Schools, clubs and hobbyists who are learning to program want a robot with character that stands on a desk, walks on two legs, waves, looks round and turns away from obstacles. This product is a small 3D printed biped humanoid, sold ready built through specialist dealers. The maker is a small workshop that prints robots to order. It has no moulding tools, and one person assembles each robot by hand.

Owners load their own programs over USB with the Arduino tools that they already use. Pupils pick the robot up by its head and push its limbs about. One control must cut power to everything, and the battery must be reachable only with a tool. Dealers do the repairs: they must be able to change any drive with hand tools and without soldering. Face, hands and feet should stand out in a second colour.

| Need | Target or limit |
|---|---|
| Yearly volume | 100 |
| Height, upright | 180 mm at most |
| Width, arms hanging | 140 mm at most |
| Mass with battery | 350 g at most |
| Foot lift while walking | 10 mm at least |
| Load in each hand | 10 g paper flag on a 5 mm stick |
| Arm swing | 15° back to 140° forward at least |
| Head turn | 50° each way at least, whatever the arms do |
| Obstacles sensed ahead | from 50 mm to 2 m |
| Running time | 0.5 h at a mean of 4 W |
| Surroundings | dry rooms, 10 to 35 °C |

The designer's answer:

**What walking asks**

On one foot, the robot's weight must lie over that sole. I budget 280 g, so 0.28 × 9.81 = 2.75 N. The rest of the walk follows from how few joints can bring that weight across, lift the other foot 10 mm and swing it forward.

**Two joints in each leg**

A leg with hip, knee and ankle pitch as well as roll and turn needs five drives. That adds six to the robot: 6 × 9.2 g brings 280 g to 335 g and leaves 15 g for all their brackets. I use two: a hip that turns about the vertical and an ankle that rolls about a fore-and-aft axis. One foot pushes with its outer edge until the body leans over the other, then both hips turn and carry the free foot forward.

The ankles stand 50 mm apart and each sole is flat to 9 mm inboard. With the mass centre about 63 mm above the ankles, a lean of 14° is needed: 25 cos 14° − 63 sin 14° = 9 mm. An ankle rolled 60° can lean the body 17°: its foot then stands at 43° to the desk, with the outer edge 28.9 mm below the axis against 14 mm when flat, and 14.9 mm over 50 mm is 17°. At 14° the free ankle has risen 50 sin 14° = 12 mm.

**One servo for every powered joint**

The hardest static case is the whole weight on a sole's outer edge, 27.4 mm from the ankle: 2.75 × 0.0274 = 0.075 N m. Beyond that the foot tips. A 9 g SG90 servo stalls at 0.18 N m, and I rate it at half, 0.09. Above about 335 g the robot would pass that rating, so mass matters more here than the brief's limit suggests. Servos of 20 g would take the robot to 356 g.

- Hips twist a sole against the desk: about 2.75 N × 0.5 friction × 30 mm = 0.04 N m.
- Shoulders lift an 11 g arm and the flag: about 0.009 N m.
- The neck accelerates the head, about 0.5 × 0.07 kg × (42 mm)² × 100 rad/s² = 0.006 N m, and flexes its leads, which is to be tested.

The ankle's shaft needs help with bending. The foot has a horn at the rear and a 5 mm pivot in front, so the leg is held at both ends. The hip has no second bearing. On one foot the body's offset bends it by about 2.75 N × 19 mm = 0.05 N m. The leg's top runs 0.4 mm under the torso's floor and leans on it after about 2°, which spares the spline.

**Packing the torso**

Five servos and the battery share a round body 84 mm across and 42.4 mm high. The hip servos stand shaft down on the floor. The shoulder servos lie 0.7 mm above them, 82.2 mm over their gear covers. The neck servo hangs from the lid between them.

That leaves 20 mm of height between floor and neck servo. Four AA cells stacked in pairs need 29 mm, and side by side they need 58 mm where the hip servos' ribs leave 34. A two-cell lithium pack of 20.5 × 41 × 16 mm fits, weighs 24 g and sits low. It lies in a closed bay with a screwed door in the floor.

**A round head on a bundle of leads**

A square head of the same width would sweep a 119 mm circle, over the arms, which begin 44.4 mm from the axis. A round one stays in line with the torso at every angle, but for its eyes. Its rim runs 0.5 mm above the lid and stops it rocking after about 1°.

For obstacles I take an HC-SR04 ultrasonic range finder, rated from 20 mm to 4 m. An infrared triangulation ranger that reaches 1.5 m starts only near 200 mm. The HC-SR04's two cans make the eyes. The board's corners lie 37 mm from the neck's axis, inside the wall's 40.4 mm.

The torso has no flat space left for a controller, so an Arduino Nano and its carrier board go in the head, with the USB socket behind a notch in the side. The price is seven servo leads and two supply wires through the neck. They lie side by side, 13.5 mm wide, with a 50 mm loop between a mast in the torso and another in the head. All are tied to the upper mast, and all but the neck's own lead to the lower. At radius 19.5 mm the bundle covers 20° each way. With 60° of turn that makes 80°, and the head's slot gives 84°.

**Arms**

A powered elbow puts a 26.7 mm deep servo across the arm: 2 × (44.4 + 26.7) = 142 mm, over the width limit before any wall. So elbows are set by hand. An M2 screw presses the forearm's tongue on the fork's outer cheek through an O-ring. About 18 N at 5 mm mean radius and 0.28 friction holds 0.025 N m, against 0.004 N m from forearm and flag. The claw is rigid, and a 5 mm stick is pushed between its fingers.

**Power and stopping**

Seven stalled servos take 7 × 0.65 = 4.55 A at 5 V, far beyond the Nano's regulator. The carrier has its own 8 A converter for them and a separate regulator for the logic. At the worst the pack gives about 4.1 A. It feeds a 5 A fuse and then one 6 A rocker switch in the back, which cuts all that the battery feeds. A plain Nano would also take 5 V from a USB cable and stay live with the switch off. So the workshop cuts the 5 V pin of its socket and bridges the diode behind that pin, through which the carrier then feeds the USB chip.

Each servo lead has a resettable fuse that holds 0.75 A. It protects against a short, but a stall at 0.65 A doesn't trip it. The controller senses the current and cuts the servo rail instead. The model still shows both boards without converter, regulator, fuses and current sensing, whose layout has to be worked out.

**Printing without moulds**

All seventeen printed pieces are PLA from filament printers, in white, with green for crown and face, feet and forearms. One colour to a piece decides where the head splits. Shell walls are 1.6 mm, and most fits have 0.2 mm on each side.

Each piece has a face for the bed. Torso and head print open side up, lid and crown upside down, feet on their soles. Legs and arms lie down so that layers run along them, and need some support. The two circuit boards are two-layer FR4.

**Assembly and repair**

1. Screw in the hip servos and hang the empty legs. Their horn screws are driven up through the legs.
2. Pass the ankle leads up and fit those servos.
3. Fit fuse board, switch and shoulder servos, and tie the leads.
4. Screw the neck servo to the lid, and close the torso with four screws from below.
5. Add feet, arms, head, lead guard and carrier, and plug in.
6. Fit the range finder in the face and snap the crown on.
7. Insert the pack and screw its door shut.

Every servo ends in a plug. Changing one means opening the crown and the lid, and cutting ties. For a hip servo, the foot and ankle servo below it and the arm and shoulder servo above it must come off too. For the neck servo, the Nano is unplugged first, because it covers the way to the horn screw.

**Check against the brief**

- Volume, 100 a year: no mould is needed, but two robots a week from one person aren't shown yet. Printing and hand assembly time are still to be measured.
- Height: met, 160 mm.
- Width: met, about 129 mm.
- Mass: 280 g estimated, to be weighed.
- Foot lift: 12 mm by geometry. The gait is to be tested.
- Flag: shoulder and elbow torques are met, even with its centre 100 mm along the stick: 0.098 N × 106 mm = 0.010 N m at the elbow, plus 0.001 for the forearm, against 0.025; and 0.098 N × 127 mm = 0.012 N m at the shoulder, plus 0.004 for the arm, against 0.09. The claw's grip is to be tested: its fingers open at 31°, about the limit at which friction holds a stick. If it slips, the fingers need a smaller angle between them.
- Arm swing: met, 20° back to 160° forward.
- Head turn: met, 60° each way with arms down and 50° toward an arm raised above 120°. With the hand in line with the elbow, the thumb would begin 42.8 mm from the neck's axis and meet the eye at 39°. So thumb and finger both stand 5 mm further out: at 50° the eye reaches 45.7 mm sideways and the thumb begins at 47.8 mm. The controller stops the neck there, with 2 mm left.
- Obstacles: met by the sensor's rating for those that reach eye height, 142 mm. Soft ones are to be tested. Lower ones are missed close up: at 50 mm a beam of 15° each way reaches down only to 142 − 13 = 129 mm, so a second sensor for them has to be worked out.
- Running time: 2.96 Wh / 4 W = 0.74 h, met at that mean. With all drives running at once, 1.4 A empties the pack in about 17 minutes.
- Surroundings: to be tested at 35 °C. PLA softens near 55 °C, and 4 W through roughly 0.04 m² of skin at 8 W/m²K warms it by about 12 °C. A hot car will warp it.
- Lifting by the head: the crown's catches should hold about 25 N against 2.75 N. They and the neck servo's shaft, which also carries the lift, are to be tested.
- Single switch: met, with a USB cable plugged in too, since the cable's 5 V ends at the Nano's cut pin. Programs load only with the robot switched on. A spare Nano needs the same change, so dealers get it from the workshop.
- USB, battery behind a screw, second colour, repair without soldering: met.

Weak spots that stay open: the feet can meet when turned against each other, so the controller limits the angle between them to 45° toes out, and to less on their edges. Owners' programs can drop this limit and the neck's, so a safeguard outside them must be found. Pushing a powered limb by hand loads plastic gears, and how long they stand it is to be tested. If they fail, metal-geared servos must replace them. The neck's leads flex at every turn; if they break in a life test, they need finer strands.

The gravest: stall protection depends on software, which owners replace with their own programs, and a stalled servo makes 5 V × 0.65 A = 3.25 W of heat inside PLA. Before release the carrier must cut off a stalled servo by itself, whatever program runs, and this is to be tested.

This is **missed** so far. Each lead needs a current limit between the 0.25 A of a running servo and the 0.65 A of a stalled one, and a delay that lets a start pass but ends before the PLA softens. Both have to be worked out, with room for their parts on the carrier, and the model doesn't have them.

design.py (build123d, millimetres) builds the pieces and their assembly, and ends with product, the parts list, where each made piece names the folder of its shop programs. Its other words: bodies: what moves as one, the first standing still; joins: how the copies of a body hold; joints: a tree, each at 0 in the pose drawn; holds_by: the pair that keeps a setting, or hand, or load; cables: drawn only; order: each copy with the way it comes from, and how far; show: about six seconds of the product at work; in_place: wound, tied or threaded where it sits; yearly: how many are made in a year; spec: the ratings, loads, sizes and flows of such a product; turn: leaves its place by turning; drives: what moves each axis; tools: tool points with their payload; balances: it walks, flies, swims or balances. Part 1 of 2:

FILE: design.py
"""Lee: a small printed humanoid with seven micro servos and an ultrasonic range finder for eyes."""

import math
from functools import cache

from build123d import *


# Torso, lid, head and crown share one frame: its origin lies on the neck's axis, in the plane of the torso's seam.
# The robot faces -y, and its own left is +x.
LEFT, RIGHT = 1, -1
SIDES = (LEFT, RIGHT)
BODY_R, WALL = 42, 1.6
INNER_R = BODY_R - WALL
PLAY = 0.2  # on each side, between a print and what it takes
LEAD_IN = 0.4

# Screws
SCREW_D, PILOT_D, CLEAR_D, RECESS_D = 2, 1.6, 2.4, 4.6
LONG_SCREW, SHORT_SCREW, BOARD_SCREW, HORN_SCREW, ELBOW_SCREW = 8, 6, 12, 8, 14
POST_D = 5.6
INSERT_D, INSERT_L = 3, 4  # M2 heat-set insert

# SG90 micro servo: the origin is where the shaft leaves the gear cover; the case lies toward +x and -z
SERVO_L, SERVO_W, SERVO_H, SERVO_END = 22.6, 12.2, 22.7, 6
COVER_D, COVER_H, IDLER_D, IDLER_X = 11.6, 4, 5.6, 6
FLANGE_L, FLANGE_T, FLANGE_DROP, FLANGE_PITCH = 32.2, 2.5, 4.3, 27.8
SPLINE_D, SPLINE_ROOT_D, SPLINE_H, SPLINE_TEETH = 4.8, 4.4, 3.2, 20
JOURNAL_D, JOURNAL_L, SHAFT_THREAD = 5, 4, 6
SERVO_FAR = SERVO_L - SERVO_END
SERVO_MID = SERVO_L / 2 - SERVO_END
SERVO_BASE = -COVER_H - SERVO_H
FLANGE_TOP = -COVER_H - FLANGE_DROP
FLANGE_UNDER = FLANGE_TOP - FLANGE_T
FLANGE_ENDS = (SERVO_MID - FLANGE_L / 2, SERVO_MID + FLANGE_L / 2)
FLANGE_HOLES = (SERVO_MID - FLANGE_PITCH / 2, SERVO_MID + FLANGE_PITCH / 2)
LEAD_Z, LEAD_T, LEAD_BEND = SERVO_BASE + 3, 1.1, 3.6  # its flat three-wire lead, which leaves with the wires side by side across the case

# Its single-arm horn, trimmed after the third hole, and the web of the link that the horn screw clamps
HUB_D, HUB_GAP, HORN_T, HORN_L, HORN_TIP_D = 7, 0.3, 1.5, 11, 4.4
HORN_TOP = SPLINE_H + HORN_T
WEB, BRIDGE_STEP = 2, 0.25
HORN_SEAT = HORN_TOP + WEB

# Torso
TORSO_H, TORSO_EDGE, TORSO_ROUND = 42.4, 3.2, 4
FLOOR_Z = -TORSO_H + WALL
HIP_X = 25
HIP_Y, HIP_Z = -2, -43
HIP_GAP = 0.4  # a knocked leg leans on the torso's floor after 2 degrees, which spares the servo's spline
SHOULDER_Z, BOSS_X = -9.5, 44
# Rings of the shoulder's boss: half width, reach above and below the axis, and how far each stands from the barrel toward the boss's face
BOSS = [(3, 3, 3, 1.3), (7, 5.6, 5.2, 1.15), (10, 7.6, 7, 0.98), (12, 8.4, 8.2, 0.74), (14, 8.8, 9.6, 0.43), (17, 9, 11.4, 0.19), (20.5, 9.1, 13.2, 0.06), (24, 9.2, 15, 0)]
SHOULDER_X = 41.1
LEG_LEAD_R, LEG_LEAD_W, LEG_LEAD_L, LEG_LEAD_ARC = 15.4, 4.2, 9, 82  # slots in leg and floor that pass the ankle's JR plug
HIP_STOP, STOP_R, STOP_ARC, STOP_H = 47, (9.4, 11.4), 40, 2.6  # a lug on the leg stops the hip while these slots still share 18 mm2
RIB_T = 1.6
SEAT_X, SEAT_Z = SHOULDER_X + FLANGE_TOP, -2.9  # face and top of a shoulder servo's seat
CLAMP_AT, CLAMP_W, CLAMP_T, CLAMP_LEG = (35.6, 9), 5.6, 2.2, 3  # its clamp
LID_POSTS, LID_TUBE_D, LID_SOCKET = [(x, y) for x in (15.5, -15.5) for y in (-29.5, 28)], 8.4, 1.5
SWITCH_Z, SWITCH_Y, SWITCH_PANEL, SWITCH_RIM, SWITCH_BEVEL = -10.2, 40, 1.4, 2.3, 0.6
BEZEL, SWITCH_CUTOUT = (15, 10.5), (13.6, 8.8)  # KCD11 rocker switch

# Battery bay, open to the floor between the legs, and its door
CELL_W, CELL_L, CELL_H, CELL_ROUND, CELL_Y = 20.5, 41, 16, 3, -7  # pack of two 752035 cells
DOOR_Z, DOOR_T, DOOR_RIB, DOOR_BEVEL = -TORSO_H + PLAY, 2.4, 1.2, 2
PAD, PAD_T, PAD_FITTED = (15, 14), 2, 1.4  # foam, squeezed 30%
CELL_Z = DOOR_Z + DOOR_T + PAD_FITTED  # the pack's underside
BAY_X, BAY_FRONT, BAY_BACK, BAY_TOP = CELL_W / 2 + PLAY, CELL_Y - CELL_L / 2 - PLAY, 35, CELL_Z + CELL_H
ROOF_T, ROOF_BACK, HAUNCH, STOP_W = 1.2, 20, 1.6, 3
DOOR_SCREW_Y, TAB_W, TAB_T, TAB_WEB = -32.4, 8, 3.6, 1.8

# Fuse board, in its own frame; it lies face down over the back of the bay
FUSE_BOARD_Y, FUSE_BOARD_Z = 27, -17.9
FUSE_BOARD, FUSE_EARS = (24.4, 18.8), (36, 5.6)
FUSE_HOLES = [(x, (FUSE_EARS[1] - FUSE_BOARD[1]) / 2) for x in (-15.1, 15.1)]
CELL_SOCKET, FUSE_AT, WIRE_PADS, WIRE_HOLE = (0, 3.4), (0, -3.8), [(x, 0.4) for x in (-8.6, 8.6)], 1.15

# The leads stand side by side behind a mast in the torso and another in the head, and are tied to both
LANE, LANES, BUNDLE_T = 1.5, 9, 3 * LEAD_T
MAST_W, MAST_T, MAST_TIE_Z = LANES * LANE, 2.4, -7
TIE_W, TIE_T = 2.5, 1

# Lid
LID_H, LID_TOP_R, LID_BULGE = 6.1, 36.4, 12
SPIGOT_H, SPIGOT_T = 2.4, 1.2
LID_POST_Z, LID_SEAT_Z, LID_POST_D = -20.3, -22.4, 5.2  # the spigot centres the lid, so the posts' tips have twice the usual play in their sockets
LID_SLOT, LID_SLOT_Y = (21, 9), 19
MAST_Y = LID_SLOT_Y - BUNDLE_T / 2  # its back

# Head and crown
NECK_GAP, NECK_R, NECK_Z, JAW_Z, NECK_ROUND, JAW_ROUND = 0.5, 32.2, 12.3, 20.3, 6, 7
HEAD_Z = LID_H + NECK_GAP
RIM_Z, CROWN_Z, CROWN_EDGE, CROWN_ROUND = 50.6, 62.2, (6.4, 4), 7.5
FACE_W, CHIN_Z, CHIN_ROUND, FACE_BACK, SEAM, RIM_GROOVE = 60.4, 15.8, 13, -20, 0.25, 0.5
EYE_PITCH, EYE_Z, EYE_Y, CAN_D, CAN_L, MESH_D, EYE_BORE = 26, 44, -41.7, 16, 12, 13, 16.3
# The swelling round an eye: radius, and how far it stands from the face's surface toward the plane of the can's rim
EYE_SWELL = [(8, 1), (9, 0.97), (10, 0.78), (11, 0.48), (12, 0.24), (13, 0.09), (14, 0.02), (15, 0)]
SMILE_W, SMILE_H, SMILE_Z = 13.8, 5.4, 29.4
SMILE_BACK = -40.2
SLEEVE_SLIT, TEARDROP_L = 9.6, 8.8
USB_NOTCH_W, USB_NOTCH_H = 14, 9
LIP_H, LIP_T = 4, 1.2
CATCH_ANGLES, CATCH_L, CATCH_W, CATCH_BITE = (65, 180, 295), 21.2, 14, 0.5  # from the front
CATCH_ROOT, CATCH_TIP, CATCH_RAMP = 2.2, 1, 35  # the crown pulls off at about 25 N, nine times the robot's weight
NECK_SLOT_R, NECK_SLOT_W, NECK_SLOT_ARC = 19.5, 9, 168
EYELET_AT, EYELET_W, EYELET_H = (-13, -15), 4 * LEAD_T, 3.6  # under the crown, for the tie on the range finder's lead

# HC-SR04 range finder
SENSOR_W, SENSOR_H, PCB_T = 45, 20, 1.6
SENSOR_Y = EYE_Y + CAN_L
SENSOR_HOLE, SENSOR_PIN_Y = (-20.5, -8), 4.4  # seen from the cans with the pins down, its two holes lie lower left and upper right

# Carrier board, in its own frame with the underside at z = 0
PITCH, PIN, GRIP = 2.54, 0.64, 0.04
BOARD_Z, BOARD_R, BOARD_FRONT, BOARD_BACK = 30, 37.5, -20, 25
BOARD_HOLES, BOARD_HOLE_D = [(x, y) for x in (-27, 27) for y in (-15, 18)], 2.2
NANO_L, NANO_W, NANO_ROWS, NANO_PINS, NANO_X = 43.2, 17.8, 6 * PITCH, 15, -15.5
STRIP_H, SPACER_H, PLUG_H = 8.5, 2.5, 14
SERVO_PITCH = 5.8
SERVO_HEADERS = [((k - 3) * SERVO_PITCH, 17) for k in range(7)]
SUPPLY_AT, SUPPLY_PITCH = (30, -6.4), 3.96  # JST VH
SENSOR_AT, SENSOR_PITCH = (-17, -14.5), 2.5  # JST XH
BUZZER_AT, BUZZER_D, BUZZER_H, BUZZER_PITCH = (13.4, -3), 12, 8.5, 7.6
PIN_HOLE, SUPPLY_HOLE, SENSOR_PIN_HOLE = 1, 1.7, 0.95

# Lead guard, under the carrier board
GUARD_Z, GUARD_T = 25.6, 1
GUARD_MAST_Y, GUARD_TIE_Z = BOARD_BACK + 0.6 + MAST_T, 33

# Leg and foot: the origin lies on the ankle's axis, in the middle of the leg
ANKLE_Z = -84
LEG_W, LEG_FRONT, LEG_BACK, LEG_BACK_ROUND = 20, -14, 18, 5
LEG_TOP = -TORSO_H - HIP_GAP - ANKLE_Z
LEG_END, LEG_END_ROUND = 12, 7.8
NOTCH_Y, NOTCH_Z = -10.6, 10.2
WINDOW_D, WINDOW_Y, WINDOW_Z = 11, 7.5, 28.6
ANKLE_SERVO_Y, LAYING_SLIT = 18.7, 3
PIVOT_D, PIVOT_L, PIVOT_FLARE = 5, 2.6, 18
DRIVER_D = 4.8
SOLE_Z, PLATE_Z, PLATE_EDGE_Z, FOOT_IN, FOOT_OUT, TOE_Y, HEEL_Y = -14, -2.6, -5.4, -10.4, 28.8, -27.6, 36.5
TOE_SLOPE, HEEL_SLOPE, HEEL_SKEW, FOOT_ROUND, PLATE_ROUND = 22, 16, 7, 5.8, 6.2
LUG_R, LUG_TOP, LUG_TOP_X, LUG_ROOT_X, LUG_BLEND = 7, 9.6, 7, 9, 4
WELL_X, WELL_ROUND, LUG_GAP, SOLE_EDGE = 12.4, 2.6, 0.5, 1.4

# Upper arm: the origin lies on the shoulder's axis, in the arm's inner face; x points away from the torso
ARM_X, ARM_W, ARM_T, ARM_L = 44.4, 15.2, 15, 21
ARM_TOP, ARM_TOP_W, ARM_TOP_ROUND, ARM_BELLY = 6.5, 12, 3.5, -11
CHEEK, FORK_W, FORK_Z = 3.7, 7.4, -9.6
ARM_OUTER_ROUND, ARM_INNER_ROUND = 2.6, 1.2
ELBOW_RECESS_D = 6.6
ELBOW_RECESS = 1.2
RING_CORD, RING_FITTED, WASHER_D, WASHER_T = 1.5, 1.2, 5, 1.5  # O-ring 2 x 1.5, squeezed 20%, and a nylon washer
NUT_AF, NUT_H, NUT_SEAT = 4, 2.8, 12.1  # M2 nylon-insert nut; the screw's tip stands a full pitch beyond it
SIGHT_X, SIGHT_W, SIGHT_L = 3.1, 2.4, 4

# Forearm: the origin lies on the elbow's axis, in the middle of the tongue
TONGUE_T, FOREARM_T, FOREARM_ROUND, CUFF = 7, 16.6, 2.4, 8.2
TONGUE_X = CHEEK + FORK_W - TONGUE_T  # it bears on the outer cheek
WASHER_X = TONGUE_X - RING_FITTED - WASHER_T
# Corners of its outline: across, along from the elbow, and the radius that rounds each; the hand stands 5 mm outboard, clear of the eyes
CLAW = [(-10, CUFF, 3.9), (10, CUFF, 3.9), (8.6, 23.4, 12), (13.2, 32.6, 11), (10.8, 40.2, 4.4), (4.3, 41.6, 2.7), (6, 25.6, 2.2),
        (-4, 38.6, 2.6), (-4.2, 29.6, 2.7), (1.4, 25, 5)]

HIP_RANGE, ANKLE_RANGE, SHOULDER_RANGE, ELBOW_RANGE, NECK_RANGE = (-45, 45), (-60, 35), (-20, 160), (-95, 95), (-60, 60)
# The controller's limit: while a shoulder stands above ARM_RAISED, the neck turns no further than NECK_BESIDE_HAND toward that side, which leaves 2 mm between eye and thumb
ARM_RAISED, NECK_BESIDE_HAND = 120, 50
# Its limits on the angle between the feet, which keep heels and toes apart: toes out, and toes out and in while both outer edges point down
TOES_OUT, TOES_OUT_ON_EDGE, TOES_IN_ON_EDGE = 45, 25, 50

NECK_TURN = 25
HIP_TURN = {LEFT: 2, RIGHT: 0}
ANKLE_ROLL = {LEFT: 4, RIGHT: 17}  # the foot's outer edge up
SHOULDER_SWING = {LEFT: 105, RIGHT: 18}  # forward from hanging
ELBOW_BEND = {LEFT: 75, RIGHT: 71}

# Where servos, clamps, switch and fuse board lie in the torso and in the leg, and where the horns lie in the links
HIP_SERVO = {s: Plane((s * HIP_X, HIP_Y, HIP_Z), (0, -1, 0), (0, 0, -1)).location for s in SIDES}
SHOULDER_SERVO = {s: Plane((s * SHOULDER_X, 0, SHOULDER_Z), (0, -1, 0), (s, 0, 0)).location for s in SIDES}
NECK_SERVO = Plane((0, 0, LID_H), (0, -1, 0), (0, 0, 1)).location
ANKLE_SERVO = Plane((0, ANKLE_SERVO_Y, 0), (0, 0, 1), (0, 1, 0)).location
LEG_HORN = Plane((0, HIP_Y, HIP_Z - ANKLE_Z), (0, 1, 0), (0, 0, -1)).location
FOOT_HORN = Plane((0, ANKLE_SERVO_Y, 0), (0, 0, -1), (0, 1, 0)).location
SWITCH = Plane((0, SWITCH_Y, SWITCH_Z), (1, 0, 0), (0, 1, 0)).location
CLAMP = {s: Location((s * CLAMP_AT[0], CLAMP_AT[1], SEAT_Z), (0, 0, 90 - s * 90)) for s in SIDES}
FUSE_BOARD_AT = Location((0, FUSE_BOARD_Y, FUSE_BOARD_Z + PCB_T), (0, 180, 0))
ARM_HORN = {s: Plane((s * (SHOULDER_X - ARM_X), 0, 0), (0, 0, -1), (s, 0, 0)).location for s in SIDES}

ON_BASE = (Align.CENTER, Align.CENTER, Align.MIN)
BELOW = (Align.CENTER, Align.CENTER, Align.MAX)


# ---------------------------------------------------------------- features that several pieces share

def tan(degrees):
    return math.tan(math.radians(degrees))


def both(half):
    return (-half, half)


def block(xs, ys, zs, mode=Mode.ADD):
    """A box between two values of x, of y and of z."""
    with Locations(tuple(sum(span) / 2 for span in (xs, ys, zs))):
        Box(*(abs(b - a) for a, b in (xs, ys, zs)), mode=mode)


def rod(x, y, zs, d, mode=Mode.ADD):
    """An upright cylinder between two values of z."""
    with Locations((x, y, min(zs))):
        Cylinder(d / 2, abs(zs[1] - zs[0]), align=ON_BASE, mode=mode)


def rounded_outline(corners, plane=Plane.XY):
    """A sketch through corners (u, v) or (u, v, radius)."""
    with BuildSketch(plane) as sketch:
        with BuildLine():
            Polyline(*[c[:2] for c in corners], close=True)
        make_face()
        for u, v, radius in (c for c in corners if len(c) == 3):
            fillet(sketch.vertices().sort_by_distance((u, v, 0))[0], radius)
    return sketch.sketch


def arc_slot(centre, radius, width, arc, z, toward=90):
    """A curved slot about an upright axis; behind it, unless `toward` gives another bearing."""
    with BuildSketch(Plane.XY.offset(z)) as sketch:
        with BuildLine(mode=Mode.PRIVATE) as path:
            CenterArc(centre, radius, toward - arc / 2, arc)
        SlotArc(path.wire(), width)
    return sketch.sketch


def sector(centre, radii, arc, z):
    """A sector about an upright axis, in front of it, between two radii."""
    with BuildSketch(Plane.XY.offset(z)) as sketch, Locations(centre):
        Circle(radii[1])
        reach = 2 * radii[1]
        Polygon((0, 0), (-reach * tan(arc / 2), -reach), (reach * tan(arc / 2), -reach), align=None, mode=Mode.INTERSECT)
        if radii[0]:
            Circle(radii[0], mode=Mode.SUBTRACT)
    return sketch.sketch


def lead_way(outline, zs):
    """A way for leads through a wall between two values of z, with both edges chamfered. outline(grow, z) gives its section."""
    low, high = zs
    with BuildPart() as way_through:
        loft([outline(grow, z) for grow, z in ((LEAD_IN, low), (0, low + LEAD_IN), (0, high - LEAD_IN), (LEAD_IN, high))], ruled=True)
    return way_through.part


def slot_outline(y, size, z):
    with BuildSketch(Plane.XY.offset(z)) as sketch, Locations((0, y)):
        RectangleRounded(*size, min(size) / 5)
    return sketch.sketch


def mast(back, foot, tie):
    """An upright tab with a waist, to which the bundle of leads is tied."""
    half, wide, top = MAST_W / 2, MAST_W / 2 + TIE_T, tie + TIE_W + 2 * TIE_T
    side = [(wide, foot), (wide, tie - PLAY), (half, tie - PLAY), (half, tie + TIE_W + PLAY), (wide, tie + TIE_W + PLAY + TIE_T), (wide, top)]
    with BuildPart() as tab:
        extrude(rounded_outline(side + [(-x, z) for x, z in side[::-1]], Plane.XZ.offset(-back)), MAST_T, dir=(0, -1, 0))
    return tab.part


def horn_outline(play, z):
    with BuildSketch(Plane.XY.offset(z)) as sketch:
        Circle(HUB_D / 2 + play)
        tip, root = HORN_TIP_D / 2 + play, HUB_D / 2 - 0.5 + play
        Polygon((0, -root), (HORN_L + play, -tip), (HORN_L + play, tip), (0, root), align=None)
    return sketch.sketch


@cache
def bridged_hole(span, length):
    """A screw's hole over a hollow that is `span` wide: a slot and a square let the printer bridge round it."""
    half = CLEAR_D / 2 + 0.1
    with BuildPart() as hole:
        rod(0, 0, (0, length), CLEAR_D)
        block(both(half), both(span / 2), (0, BRIDGE_STEP))
        block(both(half), both(half), (0, 2 * BRIDGE_STEP))
    return hole.part


@cache
def horn_pocket(mouth, recess):
    """What a link leaves free for horn and horn screw. mouth: where the link's face lies along the shaft; recess: room over the screw's head."""
    with BuildPart() as pocket:
        extrude(horn_outline(PLAY, mouth - 1), HORN_TOP - mouth + 1)
        loft([horn_outline(PLAY + LEAD_IN + 0.1, mouth - 0.1), horn_outline(PLAY, mouth + LEAD_IN)], ruled=True)
        add(Pos(0, 0, HORN_TOP) * bridged_hole(HUB_D - PLAY, WEB))
        rod(0, 0, (HORN_SEAT, HORN_SEAT + recess), RECESS_D)
    return pocket.part


@cache
def pilot(depth):
    """A pilot hole for a tapping screw, from z = 0 down, with its lead-in."""
    r = PILOT_D / 2
    with BuildPart() as hole:
        revolve(rounded_outline([(0, 0), (0, -depth), (r, -depth), (r, -LEAD_IN), (r + LEAD_IN, 0)], Plane.XZ), Axis.Z)
    return hole.part


def cover_outline(play, z):
    """The servo's gear cover."""
    with BuildSketch(Plane.XY.offset(z)) as sketch:
        Circle(COVER_D / 2 + play)
        SlotCenterPoint((IDLER_X / 2, 0), (IDLER_X, 0), IDLER_D + 2 * play)
    return sketch.sketch


@cache
def cover_room(height):
    """The way for a servo's gear cover through a wall."""
    with BuildPart() as room:
        extrude(cover_outline(PLAY, -COVER_H - 1), height + 1)
    return room.part


@cache
def flange_posts(height):
    """Two posts that a servo's flange is screwed to; they flank the case and locate it."""
    with BuildPart() as posts:
        for hole, end, out in zip(FLANGE_HOLES, (-SERVO_END, SERVO_FAR), (-1, 1)):
            block((end + out * PLAY, hole + out * 2.4), both(4), (FLANGE_TOP, FLANGE_TOP + height))
        chamfer(posts.faces().filter_by(Plane.XY).group_by(Axis.Z)[0].edges().filter_by(Axis.Y), LEAD_IN)
    return posts.part


def flange_screws(servo, joint):
    """Where the screws bear on a servo's flange. An ankle takes one, from the shaft's side; a shoulder has a clamp in their place."""
    if joint == "ankle":
        return [servo * Pos(FLANGE_HOLES[1], 0, FLANGE_TOP)]
    return [servo * Location((x, 0, FLANGE_UNDER), (180, 0, 0)) for x in FLANGE_HOLES if joint != "shoulder"]


def flange_pilots(servo, joint):
    for place in flange_screws(servo, joint):
        add(place * Pos(0, 0, -FLANGE_T) * pilot(LONG_SCREW - FLANGE_T + 0.8), mode=Mode.SUBTRACT)


# ---------------------------------------------------------------- torso and lid

def torso_body(inset):
    r, z, edge = BODY_R - inset, -TORSO_H + inset, TORSO_EDGE - 0.6 * inset
    with BuildPart() as body:
        revolve(rounded_outline([(0, z), (r - edge, z), (r, z + edge, TORSO_ROUND - inset), (r, 0), (0, 0)], Plane.XZ), Axis.Z)
    return body.part


def swelling(rings, inward):
    """A skin through closed rings of points, made solid toward the inside."""
    curves = [Wire([Edge.make_spline(points, periodic=True, parameters=list(range(len(points) + 1)))]) for points in rings]
    return Solid.extrude(Shell.make_loft(curves).face(), inward)


def shoulder_boss():
    """A flat seat for the arm, with square shoulders that sink into the barrel without a crease."""
    rings = []
    for half, above, below, share in BOSS:
        points = []
        for step in range(-12, 12):
            across, up = math.cos(math.radians(15 * step)), math.sin(math.radians(15 * step))
            square = (across ** 4 + up ** 4) ** -0.25
            y, z = half * across * square, SHOULDER_Z + (above - below + (above + below) * up * square) / 2
            barrel_x = math.sqrt((BODY_R - 0.1) ** 2 - y ** 2)
            points.append((barrel_x + share * (BOSS_X - barrel_x), y, z))
        rings.append(points)
    with BuildPart() as boss:
        add(swelling(rings, (-7, 0, 0)))
        split(bisect_by=Plane.YZ.offset(BOSS_X), keep=Keep.BOTTOM)
    return boss.part


def bay_room():
    """The room for the pack, for its lead and plug behind it, and for the door and its tab."""
    ribs_top, cell_back = DOOR_Z + DOOR_T + DOOR_RIB + PLAY, CELL_Y + CELL_L / 2 + PLAY
    side = [(BAY_X + LEAD_IN, -TORSO_H), (BAY_X, LEAD_IN - TORSO_H), (BAY_X, BAY_TOP - HAUNCH), (BAY_X - HAUNCH, BAY_TOP)]
    with BuildPart() as room:
        extrude(rounded_outline(side + [(-x, z) for x, z in side[::-1]], Plane.XZ.offset(-BAY_FRONT)), BAY_BACK - BAY_FRONT, dir=(0, 1, 0))
        block(both(BAY_X), (ROOF_BACK, BAY_BACK), (DOOR_Z + DOOR_T, FUSE_BOARD_Z))
        # The door's back edge lies on a bevel of the floor
        extrude(rounded_outline([(BAY_BACK, DOOR_Z + PLAY), (BAY_BACK + DOOR_BEVEL, DOOR_Z + PLAY + DOOR_BEVEL), (BAY_BACK + DOOR_BEVEL, FUSE_BOARD_Z), (BAY_BACK, FUSE_BOARD_Z)],
                                Plane.YZ), BAY_X, both=True)
        block(both(TAB_W / 2 + PLAY), (DOOR_SCREW_Y - TAB_W / 2, BAY_FRONT), (-TORSO_H, DOOR_Z + TAB_T))
        # Two stops behind the pack; they arch over to carry the roof's free edge
        for s in SIDES:
            stop = [(BAY_X, ribs_top), (BAY_X - STOP_W, ribs_top + STOP_W), (BAY_X - STOP_W, BAY_TOP - STOP_W), (BAY_X - 2 * STOP_W, BAY_TOP), (BAY_X, BAY_TOP)]
            extrude(rounded_outline([(s * x, z) for x, z in stop], Plane.XZ.offset(-cell_back)), ROOF_BACK - cell_back, dir=(0, 1, 0), mode=Mode.SUBTRACT)
    return room.part


def make_torso():
    shelf_z, roof_z, insert_z = SHOULDER_Z - SERVO_W / 2 - PLAY, BAY_TOP + ROOF_T, DOOR_Z + TAB_T + WEB
    fuse_posts = [(x, FUSE_BOARD_Y + y) for x, y in FUSE_HOLES]
    with BuildPart() as fittings:
        for s in SIDES:
            # Seat of the shoulder servo on the wall, and the rib under its inner end
            extrude(rounded_outline([(s * SEAT_X, SEAT_Z), (s * SEAT_X, shelf_z - 1), (s * BODY_R, shelf_z - 1 - BODY_R + SEAT_X), (s * BODY_R, SEAT_Z)],
                                    Plane.XZ.offset(-12)), 12 - FLANGE_ENDS[0] + 14, dir=(0, -1, 0))
            rib_x = HIP_X - SERVO_W / 2 - 2 * PLAY
            block((s * rib_x, s * (rib_x - RIB_T)), (-SERVO_FAR, 3), (-TORSO_H, shelf_z))
            add(HIP_SERVO[s] * flange_posts(FLANGE_DROP + 2.6))
        for x, y in LID_POSTS:
            rod(x, y, (-TORSO_H, LID_POST_Z + LID_SOCKET), LID_TUBE_D)
        # The bay is a closed tunnel; on it stand the seat of the fuse board and the mast, and in front of it the boss for the door's insert
        block(both(BAY_X + RIB_T), (BAY_FRONT - RIB_T, BODY_R), (-TORSO_H, roof_z))
        for s in SIDES:
            block((s * BAY_X, s * (BAY_X + RIB_T)), (ROOF_BACK, BODY_R), (roof_z, FUSE_BOARD_Z))
        for x, y in fuse_posts:
            rod(x, y, (-TORSO_H, FUSE_BOARD_Z), POST_D)
        add(mast(MAST_Y, roof_z, MAST_TIE_Z))
        block(both(TAB_W / 2 + PLAY + RIB_T), (DOOR_SCREW_Y - TAB_W / 2 - RIB_T, BAY_FRONT), (-TORSO_H, insert_z + INSERT_L))
        panel_y, low, high = SWITCH_Y - SWITCH_PANEL, *(SWITCH_Z + dz for dz in both(BEZEL[1] / 2 + SWITCH_RIM))
        extrude(rounded_outline([(panel_y, high), (panel_y, low), (BODY_R, low - BODY_R + panel_y), (BODY_R, high)], Plane.YZ), BEZEL[0] / 2 + SWITCH_RIM, both=True)
        add(torso_body(WALL / 2), mode=Mode.INTERSECT)

    with BuildPart() as torso:
        add(torso_body(0))
        add([shoulder_boss(), shoulder_boss().mirror(Plane.YZ)])
        add(torso_body(WALL), mode=Mode.SUBTRACT)
        chamfer(torso.faces().sort_by(Axis.Z)[-1].edges(), 0.3)
        add(fittings.part)
        # The lid's posts stand in four tubes and are screwed from below
        for x, y in LID_POSTS:
            rod(x, y, (-TORSO_H, LID_SEAT_Z), RECESS_D, Mode.SUBTRACT)
            add(Pos(x, y, LID_SEAT_Z) * bridged_hole(RECESS_D - 0.9, LID_POST_Z - LID_SEAT_Z), mode=Mode.SUBTRACT)
            rod(x, y, (LID_POST_Z, FUSE_BOARD_Z), LID_POST_D + 4 * PLAY, Mode.SUBTRACT)

        # The door's insert is set from above, so that its screw draws it against a shoulder
        add(bay_room(), mode=Mode.SUBTRACT)
        add(Location((0, DOOR_SCREW_Y, DOOR_Z + TAB_T), (0, 0, 90)) * bridged_hole(TAB_W + 2 * PLAY, WEB), mode=Mode.SUBTRACT)
        rod(0, DOOR_SCREW_Y, (insert_z, insert_z + INSERT_L), INSERT_D, Mode.SUBTRACT)
        for x, y in fuse_posts:
            add(Pos(x, y, FUSE_BOARD_Z) * pilot(LONG_SCREW - PCB_T + 0.8), mode=Mode.SUBTRACT)

        for s in SIDES:
            # Shoulder: pocket for the nose of the case, bore for the gear cover, the way for the horn's hub, and the pilot for the clamp's screw
            block((s * (SEAT_X - 1), s * (SHOULDER_X - COVER_H + 0.1)), (-SERVO_FAR - PLAY, SERVO_END + PLAY), (shelf_z, SEAT_Z + 0.2), Mode.SUBTRACT)
            add(SHOULDER_SERVO[s] * cover_room(COVER_H + PLAY), mode=Mode.SUBTRACT)
            with Locations(SHOULDER_SERVO[s]):
                Cylinder(HUB_D / 2 + 0.6, BOSS_X - SHOULDER_X, align=ON_BASE, mode=Mode.SUBTRACT)
            add(CLAMP[s] * pilot(LONG_SCREW - CLAMP_T + 0.8), mode=Mode.SUBTRACT)
            # Hip: the gear cover passes through the floor, the leg's stop lug runs in a sector in front of it, and the ankle's lead in a slot behind
            hip = (s * HIP_X, HIP_Y)
            add(HIP_SERVO[s] * cover_room(COVER_H + 1), mode=Mode.SUBTRACT)
            flange_pilots(HIP_SERVO[s], "hip")
            extrude(sector(hip, (0, STOP_R[1] + 2 * PLAY), STOP_ARC + 2 * HIP_STOP, -TORSO_H), STOP_H, dir=(0, 0, 1), mode=Mode.SUBTRACT)
            add(lead_way(lambda grow, z: arc_slot(hip, LEG_LEAD_R, LEG_LEAD_W + 2 * grow, LEG_LEAD_ARC, z), (-TORSO_H, FLOOR_Z)), mode=Mode.SUBTRACT)

        # In the back wall, a well for the switch's bezel with a sloping roof, and the cutout, whose haunches shorten the bridge over it
        low, high = (SWITCH_Z + dz for dz in both(BEZEL[1] / 2 + PLAY))
        extrude(rounded_outline([(SWITCH_Y, low), (BODY_R, low), (BODY_R, high + BODY_R - SWITCH_Y), (SWITCH_Y, high)], Plane.YZ),
                BEZEL[0] / 2 + 2 * PLAY, both=True, mode=Mode.SUBTRACT)
        half, reach = (size / 2 for size in SWITCH_CUTOUT)
        top = SWITCH_Z + reach + 0.7
        side = [(half, SWITCH_Z - reach), (half, SWITCH_Z + reach - 0.1), (half - 1, top)]
        extrude(rounded_outline(side + [(-x, z) for x, z in side[::-1]], Plane.XZ.offset(-SWITCH_Y)), SWITCH_PANEL, dir=(0, -1, 0), mode=Mode.SUBTRACT)
        # A bevel on the inside lets that bridge start as two beads
        extrude(rounded_outline([(panel_y, top), (panel_y + SWITCH_BEVEL, top), (panel_y, top + SWITCH_BEVEL)], Plane.YZ), half - 1, both=True, mode=Mode.SUBTRACT)
    return torso.part


def make_battery_door():
    # Its back edge hooks over the floor's bevel, and one screw holds its tab; two ribs stiffen it and back up the foam
    half, front, inner = BAY_X - PLAY, BAY_FRONT + PLAY, DOOR_Z + DOOR_T
    with BuildPart() as door:
        extrude(rounded_outline([(front, DOOR_Z), (BAY_BACK - PLAY, DOOR_Z), (BAY_BACK - PLAY + DOOR_BEVEL, DOOR_Z + DOOR_BEVEL), (BAY_BACK - PLAY + DOOR_BEVEL, inner),
                                 (front, inner)], Plane.YZ), half, both=True)
        for s in SIDES:
            block((s * half, s * (PAD[0] / 2 + 2 * PLAY)), (front, BAY_BACK - 2), (inner, inner + DOOR_RIB))
        block(both(TAB_W / 2), (DOOR_SCREW_Y - TAB_W / 2 + PLAY, front), (DOOR_Z, DOOR_Z + TAB_T))
        chamfer(door.faces().sort_by(Axis.Z)[0].edges().filter_by(Axis.Y), LEAD_IN)
        rod(0, DOOR_SCREW_Y, (DOOR_Z, DOOR_Z + TAB_T - TAB_WEB), RECESS_D, Mode.SUBTRACT)
        add(Pos(0, DOOR_SCREW_Y, DOOR_Z + TAB_T - TAB_WEB) * bridged_hole(RECESS_D - 0.9, TAB_WEB), mode=Mode.SUBTRACT)
    return door.part


def make_servo_clamp():
    # It lies on the top of a shoulder servo's seat, and its leg holds the flange against that seat; the origin is under its screw
    face, foot, end = SHOULDER_X + FLANGE_UNDER - CLAMP_AT[0], SHOULDER_Z - SERVO_W / 2 - SEAT_Z, CLEAR_D
    with BuildPart() as clamp:
        extrude(rounded_outline([(end, 0), (end, CLAMP_T), (face - CLAMP_LEG, CLAMP_T, 1), (face - CLAMP_LEG, foot), (face - 2 * LEAD_IN, foot), (face, foot + 4 * LEAD_IN), (face, 0)],
                                Plane.XZ), CLAMP_W / 2, both=True)
        rod(0, 0, (0, CLAMP_T), CLEAR_D, Mode.SUBTRACT)
    return clamp.part


def make_lid():
    spigot_r, roof_z = INNER_R - PLAY, LID_H - WALL
    with BuildPart() as lid:
        with BuildSketch(Plane.XZ):
            with BuildLine():
                RadiusArc((BODY_R - 0.2, 0.3), (LID_TOP_R, LID_H), -LID_BULGE)
                Polyline((LID_TOP_R, LID_H), (0, LID_H), (0, roof_z), (LID_TOP_R - 0.5, roof_z), (spigot_r - SPIGOT_T, 1), (spigot_r - SPIGOT_T, -SPIGOT_H),
                         (spigot_r - LEAD_IN, -SPIGOT_H), (spigot_r, LEAD_IN - SPIGOT_H), (spigot_r, 0), (BODY_R - 0.5, 0), (BODY_R - 0.2, 0.3))
            make_face()
        revolve(axis=Axis.Z)
        # The neck servo hangs from two posts
        add(NECK_SERVO * flange_posts(FLANGE_DROP + COVER_H - 1))
        add(NECK_SERVO * cover_room(COVER_H + 1), mode=Mode.SUBTRACT)
        flange_pilots(NECK_SERVO, "neck")
        # A stepped rib lies over and behind the free end of each shoulder servo
        back, top = SHOULDER_X + SERVO_BASE - PLAY, SHOULDER_Z + SERVO_W / 2 + PLAY
        for s in SIDES:
            rib = [(back - 2.4, roof_z), (back - 2.4, top - 5), (back - 0.8, top - 5), (back, top - 4), (back, top), (back + 4, top), (back + 4, roof_z)]
            extrude(rounded_outline([(s * x, z) for x, z in rib], Plane.XZ.offset(SERVO_FAR - 5)), 1.2, both=True)
        # Four tapered posts clock the lid and take its screws
        r, tip = LID_POST_D / 2, LID_POST_Z
        post = revolve(rounded_outline([(0, tip), (r - LEAD_IN, tip), (r, tip + LEAD_IN), (r, tip + 2 * LID_SOCKET), (LID_TUBE_D / 2, roof_z + 0.4), (0, roof_z + 0.4)],
                                       Plane.XZ), Axis.Z, mode=Mode.PRIVATE)
        for x, y in LID_POSTS:
            add(Pos(x, y) * post)
            add(Location((x, y, tip), (180, 0, 0)) * pilot(LONG_SCREW - 1), mode=Mode.SUBTRACT)
        # Way for the leads, and two gaps in the spigot for the servo clamps
        add(lead_way(lambda grow, z: slot_outline(LID_SLOT_Y, [size + 2 * grow for size in LID_SLOT], z), (roof_z, LID_H)), mode=Mode.SUBTRACT)
        for s in SIDES:
            with Locations(CLAMP[s]):
                block((0, BODY_R - CLAMP_AT[0]), both(CLAMP_W / 2 + 1), (0, -SEAT_Z), Mode.SUBTRACT)
    return lid.part


# ---------------------------------------------------------------- head

@cache
def skull(inset):
    """Neck, jaw and crown as one body; with an inset, the room in it."""
    r, neck, top = BODY_R - inset, NECK_R - inset, CROWN_Z - inset
    lift = inset * math.tan(math.atan2(BODY_R - NECK_R, JAW_Z - NECK_Z) / 2)
    across, down = (size - 0.5 * inset for size in CROWN_EDGE)
    with BuildPart() as body:
        revolve(rounded_outline([(0, HEAD_Z + inset), (neck, HEAD_Z + inset), (neck, NECK_Z + lift, NECK_ROUND + inset), (r, JAW_Z + lift, JAW_ROUND - inset),
                                 (r, top - down, CROWN_ROUND - inset), (r - across, top), (0, top)], Plane.XZ), Axis.Z)
    return body.part


@cache
def green_zone(gap):
    """The part of the skull that belongs to the crown: all above the rim, and the face."""
    half = FACE_W / 2 + gap
    with BuildPart() as zone:
        block(both(BODY_R + 1), both(BODY_R + 1), (RIM_Z, CROWN_Z + 1))
        extrude(rounded_outline([(-half, RIM_Z), (-half, CHIN_Z - gap, CHIN_ROUND + gap), (half, CHIN_Z - gap, CHIN_ROUND + gap), (half, RIM_Z)],
                                Plane.XZ.offset(-FACE_BACK)), BODY_R + 1 + FACE_BACK, dir=(0, -1, 0))
    return zone.part


def catch_ring(corners, width):
    """A section turned about the neck's axis, at each of the crown's catches."""
    arc = math.degrees(width / INNER_R)
    with BuildPart() as one:
        revolve(rounded_outline(corners, Plane.XZ), Axis.Z, arc)
    return [Rot(0, 0, angle - 90 - arc / 2) * one.part for angle in CATCH_ANGLES]


BARB_R, BARB_Z = INNER_R + CATCH_BITE, RIM_Z - CATCH_L + 2.2


def ramp(radius, lift=0):
    """A point of the ramp by which a catch holds and lets go."""
    return radius, BARB_Z + lift + (BARB_R - radius) / tan(CATCH_RAMP)


def make_head():
    with BuildPart() as posts:  # for lead guard and carrier board
        for x, y in BOARD_HOLES:
            rod(x, y, (HEAD_Z, GUARD_Z), POST_D)
        add(skull(WALL / 2), mode=Mode.INTERSECT)
    with BuildPart() as head:
        add(skull(0))
        add(skull(WALL), mode=Mode.SUBTRACT)
        add(green_zone(SEAM), mode=Mode.SUBTRACT)
        block((-BODY_R, 4 - BODY_R), both(USB_NOTCH_W / 2), (RIM_Z - USB_NOTCH_H, RIM_Z), Mode.SUBTRACT)
        add(posts.part)
        for x, y in BOARD_HOLES:
            add(Pos(x, y, GUARD_Z) * pilot(BOARD_SCREW - PCB_T - BOARD_Z + GUARD_Z + 1), mode=Mode.SUBTRACT)
        # Hub for the horn, with ribs to the neck's wall, and the slot in which the leads stand while the head turns
        with BuildSketch(Plane.XY.offset(HEAD_Z)):
            SlotCenterPoint((0, -HORN_L / 2 + 1), (0, 0), HUB_D + 5)
        extrude(amount=LID_H + HORN_SEAT - HEAD_Z)
        with Locations((0, -5, HEAD_Z)):
            Box(2 * NECK_R - 2.4, RIB_T, 4.4, align=ON_BASE)
        block(both(RIB_T / 2), (-HORN_L, WALL / 2 - NECK_R), (HEAD_Z, HEAD_Z + 4.4))
        add(NECK_SERVO * horn_pocket(NECK_GAP, 2), mode=Mode.SUBTRACT)
        add(lead_way(lambda grow, z: arc_slot((0, 0), NECK_SLOT_R, NECK_SLOT_W + 2 * grow, NECK_SLOT_ARC, z), (HEAD_Z, HEAD_Z + WALL)), mode=Mode.SUBTRACT)
        # Grooves for the crown's catches
        groove = [(INNER_R - PLAY, BARB_Z - 2.4), (BARB_R + 0.15, BARB_Z - 1), ramp(BARB_R + 0.15, 0.1), ramp(INNER_R - PLAY, 0.1)]
        add(catch_ring(groove, CATCH_W + 1), mode=Mode.SUBTRACT)
    return head.part


def make_lead_guard():
    # A smooth plate between the leads' loop and the carrier board's solder tails, with the mast that takes the loop's pull off the plugs
    (x, front), (_, back) = BOARD_HOLES[0], BOARD_HOLES[-1]
    left, r = x - POST_D / 2, POST_D / 2 - 0.1
    side = [(left, front - POST_D / 2, r), (left, back + POST_D / 2, r), (-MAST_W, GUARD_MAST_Y, r)]
    with BuildPart() as guard:
        extrude(rounded_outline(side + [(-x, y, r) for x, y, r in side[::-1]], Plane.XY.offset(GUARD_Z)), GUARD_T, dir=(0, 0, 1))
        add(mast(GUARD_MAST_Y, GUARD_Z + GUARD_T, GUARD_TIE_Z))
        chamfer(guard.faces().sort_by(Axis.Z)[0].edges(), LEAD_IN)
        for x, y in BOARD_HOLES:
            rod(x, y, (GUARD_Z + GUARD_T, BOARD_Z), POST_D - PLAY)
            rod(x, y, (GUARD_Z, BOARD_Z), CLEAR_D, Mode.SUBTRACT)
        rod(0, 0, (GUARD_Z, BOARD_Z), DRIVER_D, Mode.SUBTRACT)
    return guard.part


def smile_outline(play):
    with BuildSketch(Plane.XZ.offset(-SMILE_BACK)) as sketch:
        half = SMILE_W / 2 + 1.4 * play
        with BuildLine():
            ThreePointArc((-half, SMILE_Z + play), (0, SMILE_Z - SMILE_H - play), (half, SMILE_Z + play))
            Line((half, SMILE_Z + play), (-half, SMILE_Z + play))
        make_face()
        fillet(sketch.vertices(), 0.4)
    return sketch.sketch


def eye_swelling():
    """The left eye's surround: rings that sink from the can's rim into the round of the face."""
    rings = []
    for radius, share in EYE_SWELL:
        points = []
        for step in range(-12, 12):
            x = EYE_PITCH / 2 + radius * math.cos(math.radians(15 * step))
            z = EYE_Z + radius * math.sin(math.radians(15 * step)) * (1 - (radius - CAN_D / 2) / 70)
            brow = max(z - RIM_Z - 3, 0) ** 2 / (1.6 * CROWN_ROUND)
            face_y = -math.sqrt((BODY_R - brow - 0.2) ** 2 - x ** 2)
            points.append((x, face_y + share * (EYE_Y + 0.3 - face_y), z))
        rings.append(points)
    return swelling(rings, (0, 7, 0))


def make_crown():
    lip_r, sleeve_r = INNER_R - PLAY, EYE_BORE / 2 + LIP_T
    gusset = 0.7 * sleeve_r
    with BuildPart() as lip:  # locates the crown in the head
        revolve(rounded_outline([(lip_r - LIP_T, RIM_Z - LIP_H), (lip_r - LEAD_IN, RIM_Z - LIP_H), (lip_r, RIM_Z - LIP_H + LEAD_IN), (lip_r, RIM_Z + 0.2),
                                 (INNER_R + 0.5, RIM_Z + 0.2), (INNER_R + 0.5, RIM_Z + 3), (lip_r - LIP_T, RIM_Z + 1)], Plane.XZ), Axis.Z)
        block(both(BODY_R), (-BODY_R, FACE_BACK), (0, CROWN_Z), Mode.SUBTRACT)
        block((-BODY_R, 6 - BODY_R), both(USB_NOTCH_W / 2), (0, RIM_Z + 0.2), Mode.SUBTRACT)
        add(catch_ring([(lip_r - 2, RIM_Z - CATCH_L), (BODY_R, RIM_Z - CATCH_L), (BODY_R, CROWN_Z), (lip_r - 2, CROWN_Z)], CATCH_W + 2), mode=Mode.SUBTRACT)
    # Tapered catches
    catches = catch_ring([(lip_r - CATCH_TIP, RIM_Z - CATCH_L), (lip_r - 0.2, RIM_Z - CATCH_L), (BARB_R, BARB_Z - 0.4), ramp(BARB_R), ramp(lip_r), (lip_r, RIM_Z + 0.2),
                          (INNER_R + 0.5, RIM_Z + 0.2), (INNER_R + 0.5, RIM_Z + 4), (lip_r - CATCH_ROOT, RIM_Z + 1), (lip_r - CATCH_ROOT, RIM_Z)], CATCH_W)
    with BuildPart() as inner:  # slit sleeves for the cans, a boss for the range finder's screw, and a pad behind the smile
        with BuildSketch(Plane.XZ.offset(-SENSOR_Y)):
            with Locations(*[(s * EYE_PITCH / 2, EYE_Z) for s in SIDES]):
                Circle(sleeve_r)
                Polygon((-gusset, gusset), (gusset, gusset), (LIP_T / 2, 2 * gusset - LIP_T / 2), (LIP_T / 2, CROWN_Z - EYE_Z), (-LIP_T / 2, CROWN_Z - EYE_Z),
                        (-LIP_T / 2, 2 * gusset - LIP_T / 2), align=None)
            with Locations((SENSOR_HOLE[0], EYE_Z + SENSOR_HOLE[1])):
                Circle(POST_D / 2)
            with Locations(*[(s * EYE_PITCH / 2, EYE_Z - sleeve_r) for s in SIDES]):
                Rectangle(SLEEVE_SLIT, sleeve_r, mode=Mode.SUBTRACT)
        extrude(amount=CAN_L)
        extrude(rounded_outline([(-BODY_R, SMILE_Z - SMILE_H - 1.2), (SMILE_BACK + 1.2, SMILE_Z - SMILE_H - 1.2), (SMILE_BACK + 1.2, SMILE_Z + 1),
                                 (-BODY_R, SMILE_Z + 4)], Plane.YZ), SMILE_W / 2 + 2, both=True)
        add(skull(WALL / 2), mode=Mode.INTERSECT)
    with BuildPart() as crown:
        add(skull(0))
        add([eye_swelling(), eye_swelling().mirror(Plane.YZ)])
        add(skull(WALL), mode=Mode.SUBTRACT)
        add(green_zone(0), mode=Mode.INTERSECT)
        # The seam on the head's rim shows as a groove, from one side of the face round to the other
        face_arc = math.degrees(math.asin(FACE_W / 2 / BODY_R))
        groove = rounded_outline([(BODY_R - RIM_GROOVE, RIM_Z), (BODY_R + RIM_GROOVE, RIM_Z), (BODY_R + RIM_GROOVE, RIM_Z + 2 * RIM_GROOVE)], Plane.XZ)
        revolve(Rot(0, 0, face_arc - 90) * groove, Axis.Z, 360 - 2 * face_arc, mode=Mode.SUBTRACT)
        add([lip.part, *catches, inner.part])
        with Locations((*EYELET_AT, CROWN_Z - WALL)):
            Box(EYELET_W, TIE_W + 4, EYELET_H, align=BELOW)
            Box(EYELET_W, TIE_W + 4 * PLAY, EYELET_H / 2, align=BELOW, mode=Mode.SUBTRACT)
        for s in SIDES:
            with Locations(Location((s * EYE_PITCH / 2, SENSOR_Y, EYE_Z), (90, 0, 0))):
                Cylinder(EYE_BORE / 2, CAN_L + 1, align=ON_BASE, mode=Mode.SUBTRACT)
                Cone(EYE_BORE / 2 + 0.3, EYE_BORE / 2, 0.3, align=ON_BASE, mode=Mode.SUBTRACT)
        # Behind the skin the bores are teardrops
        with BuildSketch(Plane.XZ.offset(-SENSOR_Y)):
            with Locations(*[(s * EYE_PITCH / 2, EYE_Z - (EYE_BORE / 2 - PLAY) / math.sqrt(2)) for s in SIDES]):
                Rectangle(EYE_BORE / 2 - PLAY, EYE_BORE / 2 - PLAY, rotation=45)
        extrude(amount=TEARDROP_L, mode=Mode.SUBTRACT)
        add(Location((SENSOR_HOLE[0], SENSOR_Y, EYE_Z + SENSOR_HOLE[1]), (-90, 0, 0)) * pilot(SHORT_SCREW - PCB_T + 0.6), mode=Mode.SUBTRACT)
        extrude(smile_outline(PLAY / 2), 3, dir=(0, -1, 0), mode=Mode.SUBTRACT)
    return crown.part


def make_smile():
    with BuildPart() as smile:
        extrude(smile_outline(-PLAY / 2), 3, dir=(0, -1, 0))
        Cylinder(BODY_R, RIM_Z, align=ON_BASE, mode=Mode.INTERSECT)
    return smile.part

# ---------------------------------------------------------------- legs and feet

def make_leg():
    half, pocket = LEG_W / 2, SERVO_W / 2 + PLAY
    base_y, flange_y = ANKLE_SERVO_Y + SERVO_BASE - PLAY, ANKLE_SERVO_Y + FLANGE_UNDER
    roof_z, lead_y, groove_x = HIP_Z - ANKLE_Z - HORN_SEAT, ANKLE_SERVO_Y + LEAD_Z, 2 * LEAD_BEND + 0.9
    with BuildPart() as leg:
        with BuildSketch(Plane.XY.offset(-LEG_END)):
            with BuildLine():
                ThreePointArc((-half, LEG_FRONT + half), (0, LEG_FRONT), (half, LEG_FRONT + half))
                FilletPolyline((half, LEG_FRONT + half), (half, LEG_BACK), (-half, LEG_BACK), (-half, LEG_FRONT + half), radius=LEG_BACK_ROUND)
            make_face()
        extrude(amount=LEG_TOP + LEG_END)
        chamfer(leg.faces().sort_by(Axis.Z)[-1].edges(), LEAD_IN)
        extrude(rounded_outline([(-half - 0.2, LEG_TOP), (-half - 0.2, -LEG_END, LEG_END_ROUND), (half + 0.2, -LEG_END, LEG_END_ROUND), (half + 0.2, LEG_TOP)], Plane.XZ),
                LEG_BACK + 1, both=True, mode=Mode.INTERSECT)
        block(both(half), (LEG_FRONT, NOTCH_Y), (-LEG_END, NOTCH_Z), Mode.SUBTRACT)

        # The ankle servo goes in from behind, until its flange lies on two seats
        block(both(pocket), (base_y, LEG_BACK), (-SERVO_END - PLAY, SERVO_FAR + PLAY), Mode.SUBTRACT)
        mouth = [(pocket, flange_y), (pocket, LEG_BACK - 0.8), (pocket + 0.8, LEG_BACK)]
        extrude(rounded_outline(mouth + [(-x, y) for x, y in mouth[::-1]], Plane.XY.offset(-LEG_END)), LEG_END + FLANGE_ENDS[1] + PLAY, dir=(0, 0, 1), mode=Mode.SUBTRACT)
        flange_pilots(ANKLE_SERVO, "ankle")

        # Fork for the foot's pivot, open downward
        r, flare = PIVOT_D / 2 + PLAY, LEG_END * tan(PIVOT_FLARE)
        with BuildSketch(Plane.XZ.offset(-base_y)):
            Circle(r)
            Polygon((-r, 0), (-r - flare, -LEG_END), (r + flare, -LEG_END), (r, 0), align=None)
        extrude(amount=base_y - NOTCH_Y, mode=Mode.SUBTRACT)

        # The hip's horn lies in the top, in a recess for the gear cover; its screw is driven up through the empty leg
        add(LEG_HORN * horn_pocket(HIP_Z - ANKLE_Z - LEG_TOP, 2), mode=Mode.SUBTRACT)
        cover_z = HIP_Z - ANKLE_Z - HUB_GAP
        rod(0, HIP_Y, (cover_z, LEG_TOP), COVER_D + 4 * PLAY, Mode.SUBTRACT)
        extrude(arc_slot((0, HIP_Y), IDLER_X, IDLER_D + 4 * PLAY, 2 * HIP_STOP, cover_z, -90), LEG_TOP - cover_z, dir=(0, 0, 1), mode=Mode.SUBTRACT)
        rod(0, HIP_Y, (-LEG_END, roof_z), DRIVER_D, Mode.SUBTRACT)
        extrude(sector((0, HIP_Y), STOP_R, STOP_ARC, LEG_TOP), STOP_H, dir=(0, 0, 1))  # the hip's stop lug

        # The ankle's lead leaves the servo's end into a channel that clears its whole width, and runs up a groove to a chamber and out of the top
        channel_x = -BUNDLE_T / 2 - 2 * PLAY
        with BuildSketch(Plane.XZ.offset(-base_y)), Locations(((channel_x + groove_x) / 2, -SERVO_END)):
            SlotOverall(groove_x - channel_x, 2 * (groove_x - LEAD_BEND))
        extrude(amount=flange_y - base_y, dir=(0, 1, 0), mode=Mode.SUBTRACT)
        block((pocket - 1.8, groove_x), (base_y, lead_y + 6.4), (-SERVO_END, roof_z - 4), Mode.SUBTRACT)
        block(both(pocket), (base_y, LEG_BACK - 2), (FLANGE_ENDS[1] + 1.8, roof_z), Mode.SUBTRACT)
        # Its plug goes straight up from the servo's open pocket into the torso, and the lead is then laid forward into the groove through a slit
        plug_y = HIP_Y + LEG_LEAD_R
        block(both(LEG_LEAD_L / 2), (flange_y, plug_y + LEG_LEAD_W / 2), (SERVO_FAR, roof_z), Mode.SUBTRACT)
        block((pocket - LAYING_SLIT, pocket), (base_y, plug_y), (SERVO_FAR, roof_z), Mode.SUBTRACT)
        add(lead_way(lambda grow, z: slot_outline(plug_y, (LEG_LEAD_L + 2 * grow, LEG_LEAD_W + 2 * grow), z), (roof_z, LEG_TOP)), mode=Mode.SUBTRACT)
        with Locations(Location((0, WINDOW_Y, WINDOW_Z), (0, 90, 0))):
            Cylinder(WINDOW_D / 2, half, align=ON_BASE, mode=Mode.SUBTRACT)
    return leg.part


def make_left_foot():
    height = LUG_TOP + 1 - SOLE_Z
    front, back = NOTCH_Y - LUG_GAP, ANKLE_SERVO_Y + LUG_GAP
    with BuildPart() as foot:
        # Plate and lug in one section; toe and heel slope back and are rounded
        extrude(rounded_outline([(FOOT_IN, SOLE_Z), (FOOT_OUT, SOLE_Z), (FOOT_OUT, PLATE_EDGE_Z, PLATE_ROUND), (LUG_ROOT_X, PLATE_Z, LUG_BLEND),
                                 (LUG_TOP_X, LUG_TOP, LUG_R), (-LUG_TOP_X, LUG_TOP, LUG_R)], Plane.XZ), HEEL_Y + 5, both=True)
        split(bisect_by=Plane((0, TOE_Y, SOLE_Z), z_dir=(0, -1, tan(TOE_SLOPE))), keep=Keep.BOTTOM)
        split(bisect_by=Plane((0, HEEL_Y, SOLE_Z), z_dir=(tan(HEEL_SKEW), 1, tan(HEEL_SLOPE))), keep=Keep.BOTTOM)
        ends = foot.faces().sort_by(Axis.Y)
        fillet([e for end in (ends[0], ends[-1]) for e in end.edges() if e.center().Z > SOLE_Z + 0.1], FOOT_ROUND)
        chamfer(foot.faces().sort_by(Axis.Z)[0].edges(), SOLE_EDGE)
        # The well for the leg's end is open on the inner side
        extrude(rounded_outline([(FOOT_IN - 1, front), (WELL_X, front, 1), (WELL_X, back, 1), (FOOT_IN - 1, back)], Plane.XY.offset(SOLE_Z)),
                height, dir=(0, 0, 1), mode=Mode.SUBTRACT)
        fillet([e for e in foot.edges(Select.LAST) if e.center().Z > SOLE_Z + SOLE_EDGE and (e.center().X < WELL_X - 2 or e.center().Z > PLATE_EDGE_Z)], WELL_ROUND)
        # The front lug carries the pivot, the rear lug a slot down which the horn slides
        with Locations(Location((0, front, 0), (-90, 0, 0))):
            Cylinder(PIVOT_D / 2, PIVOT_L, align=ON_BASE)
        chamfer(foot.faces().filter_by(Plane.XZ).sort_by_distance((0, front + PIVOT_L, 0))[0].edges(), LEAD_IN)
        add(FOOT_HORN * horn_pocket(LUG_GAP, HEEL_Y), mode=Mode.SUBTRACT)
        slot = HUB_D / 2 + PLAY + 0.1
        extrude(rounded_outline([(-slot, 0), (slot, 0), (slot, LUG_TOP - 3), (slot + 1, LUG_TOP), (-slot - 1, LUG_TOP), (-slot, LUG_TOP - 3)], Plane.XZ.offset(-back)),
                ANKLE_SERVO_Y + HORN_TOP - back, dir=(0, 1, 0), mode=Mode.SUBTRACT)
    return foot.part


def make_right_foot():
    with BuildPart() as foot:
        add(mirror(make_left_foot(), Plane.YZ, mode=Mode.PRIVATE))
    return foot.part


# ---------------------------------------------------------------- arms

def make_left_upper_arm():
    half = ARM_T / 2
    with BuildPart() as arm:
        with BuildSketch(Plane.YZ):
            with BuildLine():
                FilletPolyline((half, -ARM_L), (half, ARM_TOP), (-half, ARM_TOP), (-half, -ARM_L), radius=ARM_TOP_ROUND)
                ThreePointArc((-half, -ARM_L), (0, -ARM_L - half), (half, -ARM_L))
            make_face()
        extrude(amount=ARM_W + 1)
        # The outer face is one arc, widest a little above the elbow
        with BuildSketch(Plane.XZ):
            with BuildLine():
                ThreePointArc((ARM_TOP_W, ARM_TOP + 1), (ARM_W - 0.2, ARM_BELLY), (ARM_W - 0.6, -ARM_L - half - 1))
                Polyline((ARM_W - 0.6, -ARM_L - half - 1), (ARM_W + 2, -ARM_L - half - 1), (ARM_W + 2, ARM_TOP + 1), (ARM_TOP_W, ARM_TOP + 1))
            make_face()
        extrude(amount=ARM_T, both=True, mode=Mode.SUBTRACT)
        fillet(arm.faces().sort_by(Axis.X)[0].edges(), ARM_INNER_ROUND)
        fillet(arm.faces().sort_by(Axis.X)[-1].edges(), ARM_OUTER_ROUND)
        block((CHEEK, CHEEK + FORK_W), both(ARM_T), (FORK_Z, -ARM_L - ARM_T), Mode.SUBTRACT)
        add(ARM_HORN[LEFT] * horn_pocket(ARM_X - SHOULDER_X, ARM_W), mode=Mode.SUBTRACT)
        block((SIGHT_X, SIGHT_X + SIGHT_W), (SCREW_D, half), both(SIGHT_L / 2), Mode.SUBTRACT)
        # The elbow's screw presses the tongue on the outer cheek through an O-ring; the inner cheek guides its washer
        with Locations(Location((0, 0, -ARM_L), (0, -90, 0))):
            CounterBoreHole(CLEAR_D / 2 - 0.1, ELBOW_RECESS_D / 2, ELBOW_RECESS)
            Cylinder(WASHER_D / 2 + PLAY, CHEEK, align=BELOW, mode=Mode.SUBTRACT)
        with BuildSketch(Plane.YZ.offset(NUT_SEAT)):
            with Locations((0, -ARM_L)):
                RegularPolygon(NUT_AF / 2 + 0.05, 6, major_radius=False, rotation=90)
        extrude(amount=ARM_W, mode=Mode.SUBTRACT)
    return arm.part


def make_right_upper_arm():
    with BuildPart() as arm:
        add(mirror(make_left_upper_arm(), Plane.YZ, mode=Mode.PRIVATE))
    return arm.part


def make_forearm():
    half = ARM_T / 2
    with BuildPart() as forearm:
        extrude(rounded_outline([(x, -reach, r) for x, reach, r in CLAW], Plane.XZ), FOREARM_T / 2, both=True)
        fillet(forearm.faces().filter_by(Plane.XZ).edges(), FOREARM_ROUND)
        with BuildPart() as tongue:
            with BuildSketch(Plane.YZ):
                with BuildLine():
                    ThreePointArc((-half, 0), (0, half), (half, 0))
                    Polyline((half, 0), (half - 1, -CUFF - 3), (1 - half, -CUFF - 3), (-half, 0))
                make_face()
            extrude(amount=TONGUE_T / 2, both=True)
            chamfer(tongue.faces().filter_by(Plane.YZ).edges(), LEAD_IN)
        with Locations(Plane.YZ):
            Cylinder(CLEAR_D / 2 - 0.1, TONGUE_T, mode=Mode.SUBTRACT)
    return forearm.part


# ---------------------------------------------------------------- circuit boards

def row(count, pitch=PITCH):
    """Where the pins of a row lie about its middle."""
    return [(k - (count - 1) / 2) * pitch for k in range(count)]


NANO_STRIPS = [(NANO_X, y) for y in both(NANO_ROWS / 2)]
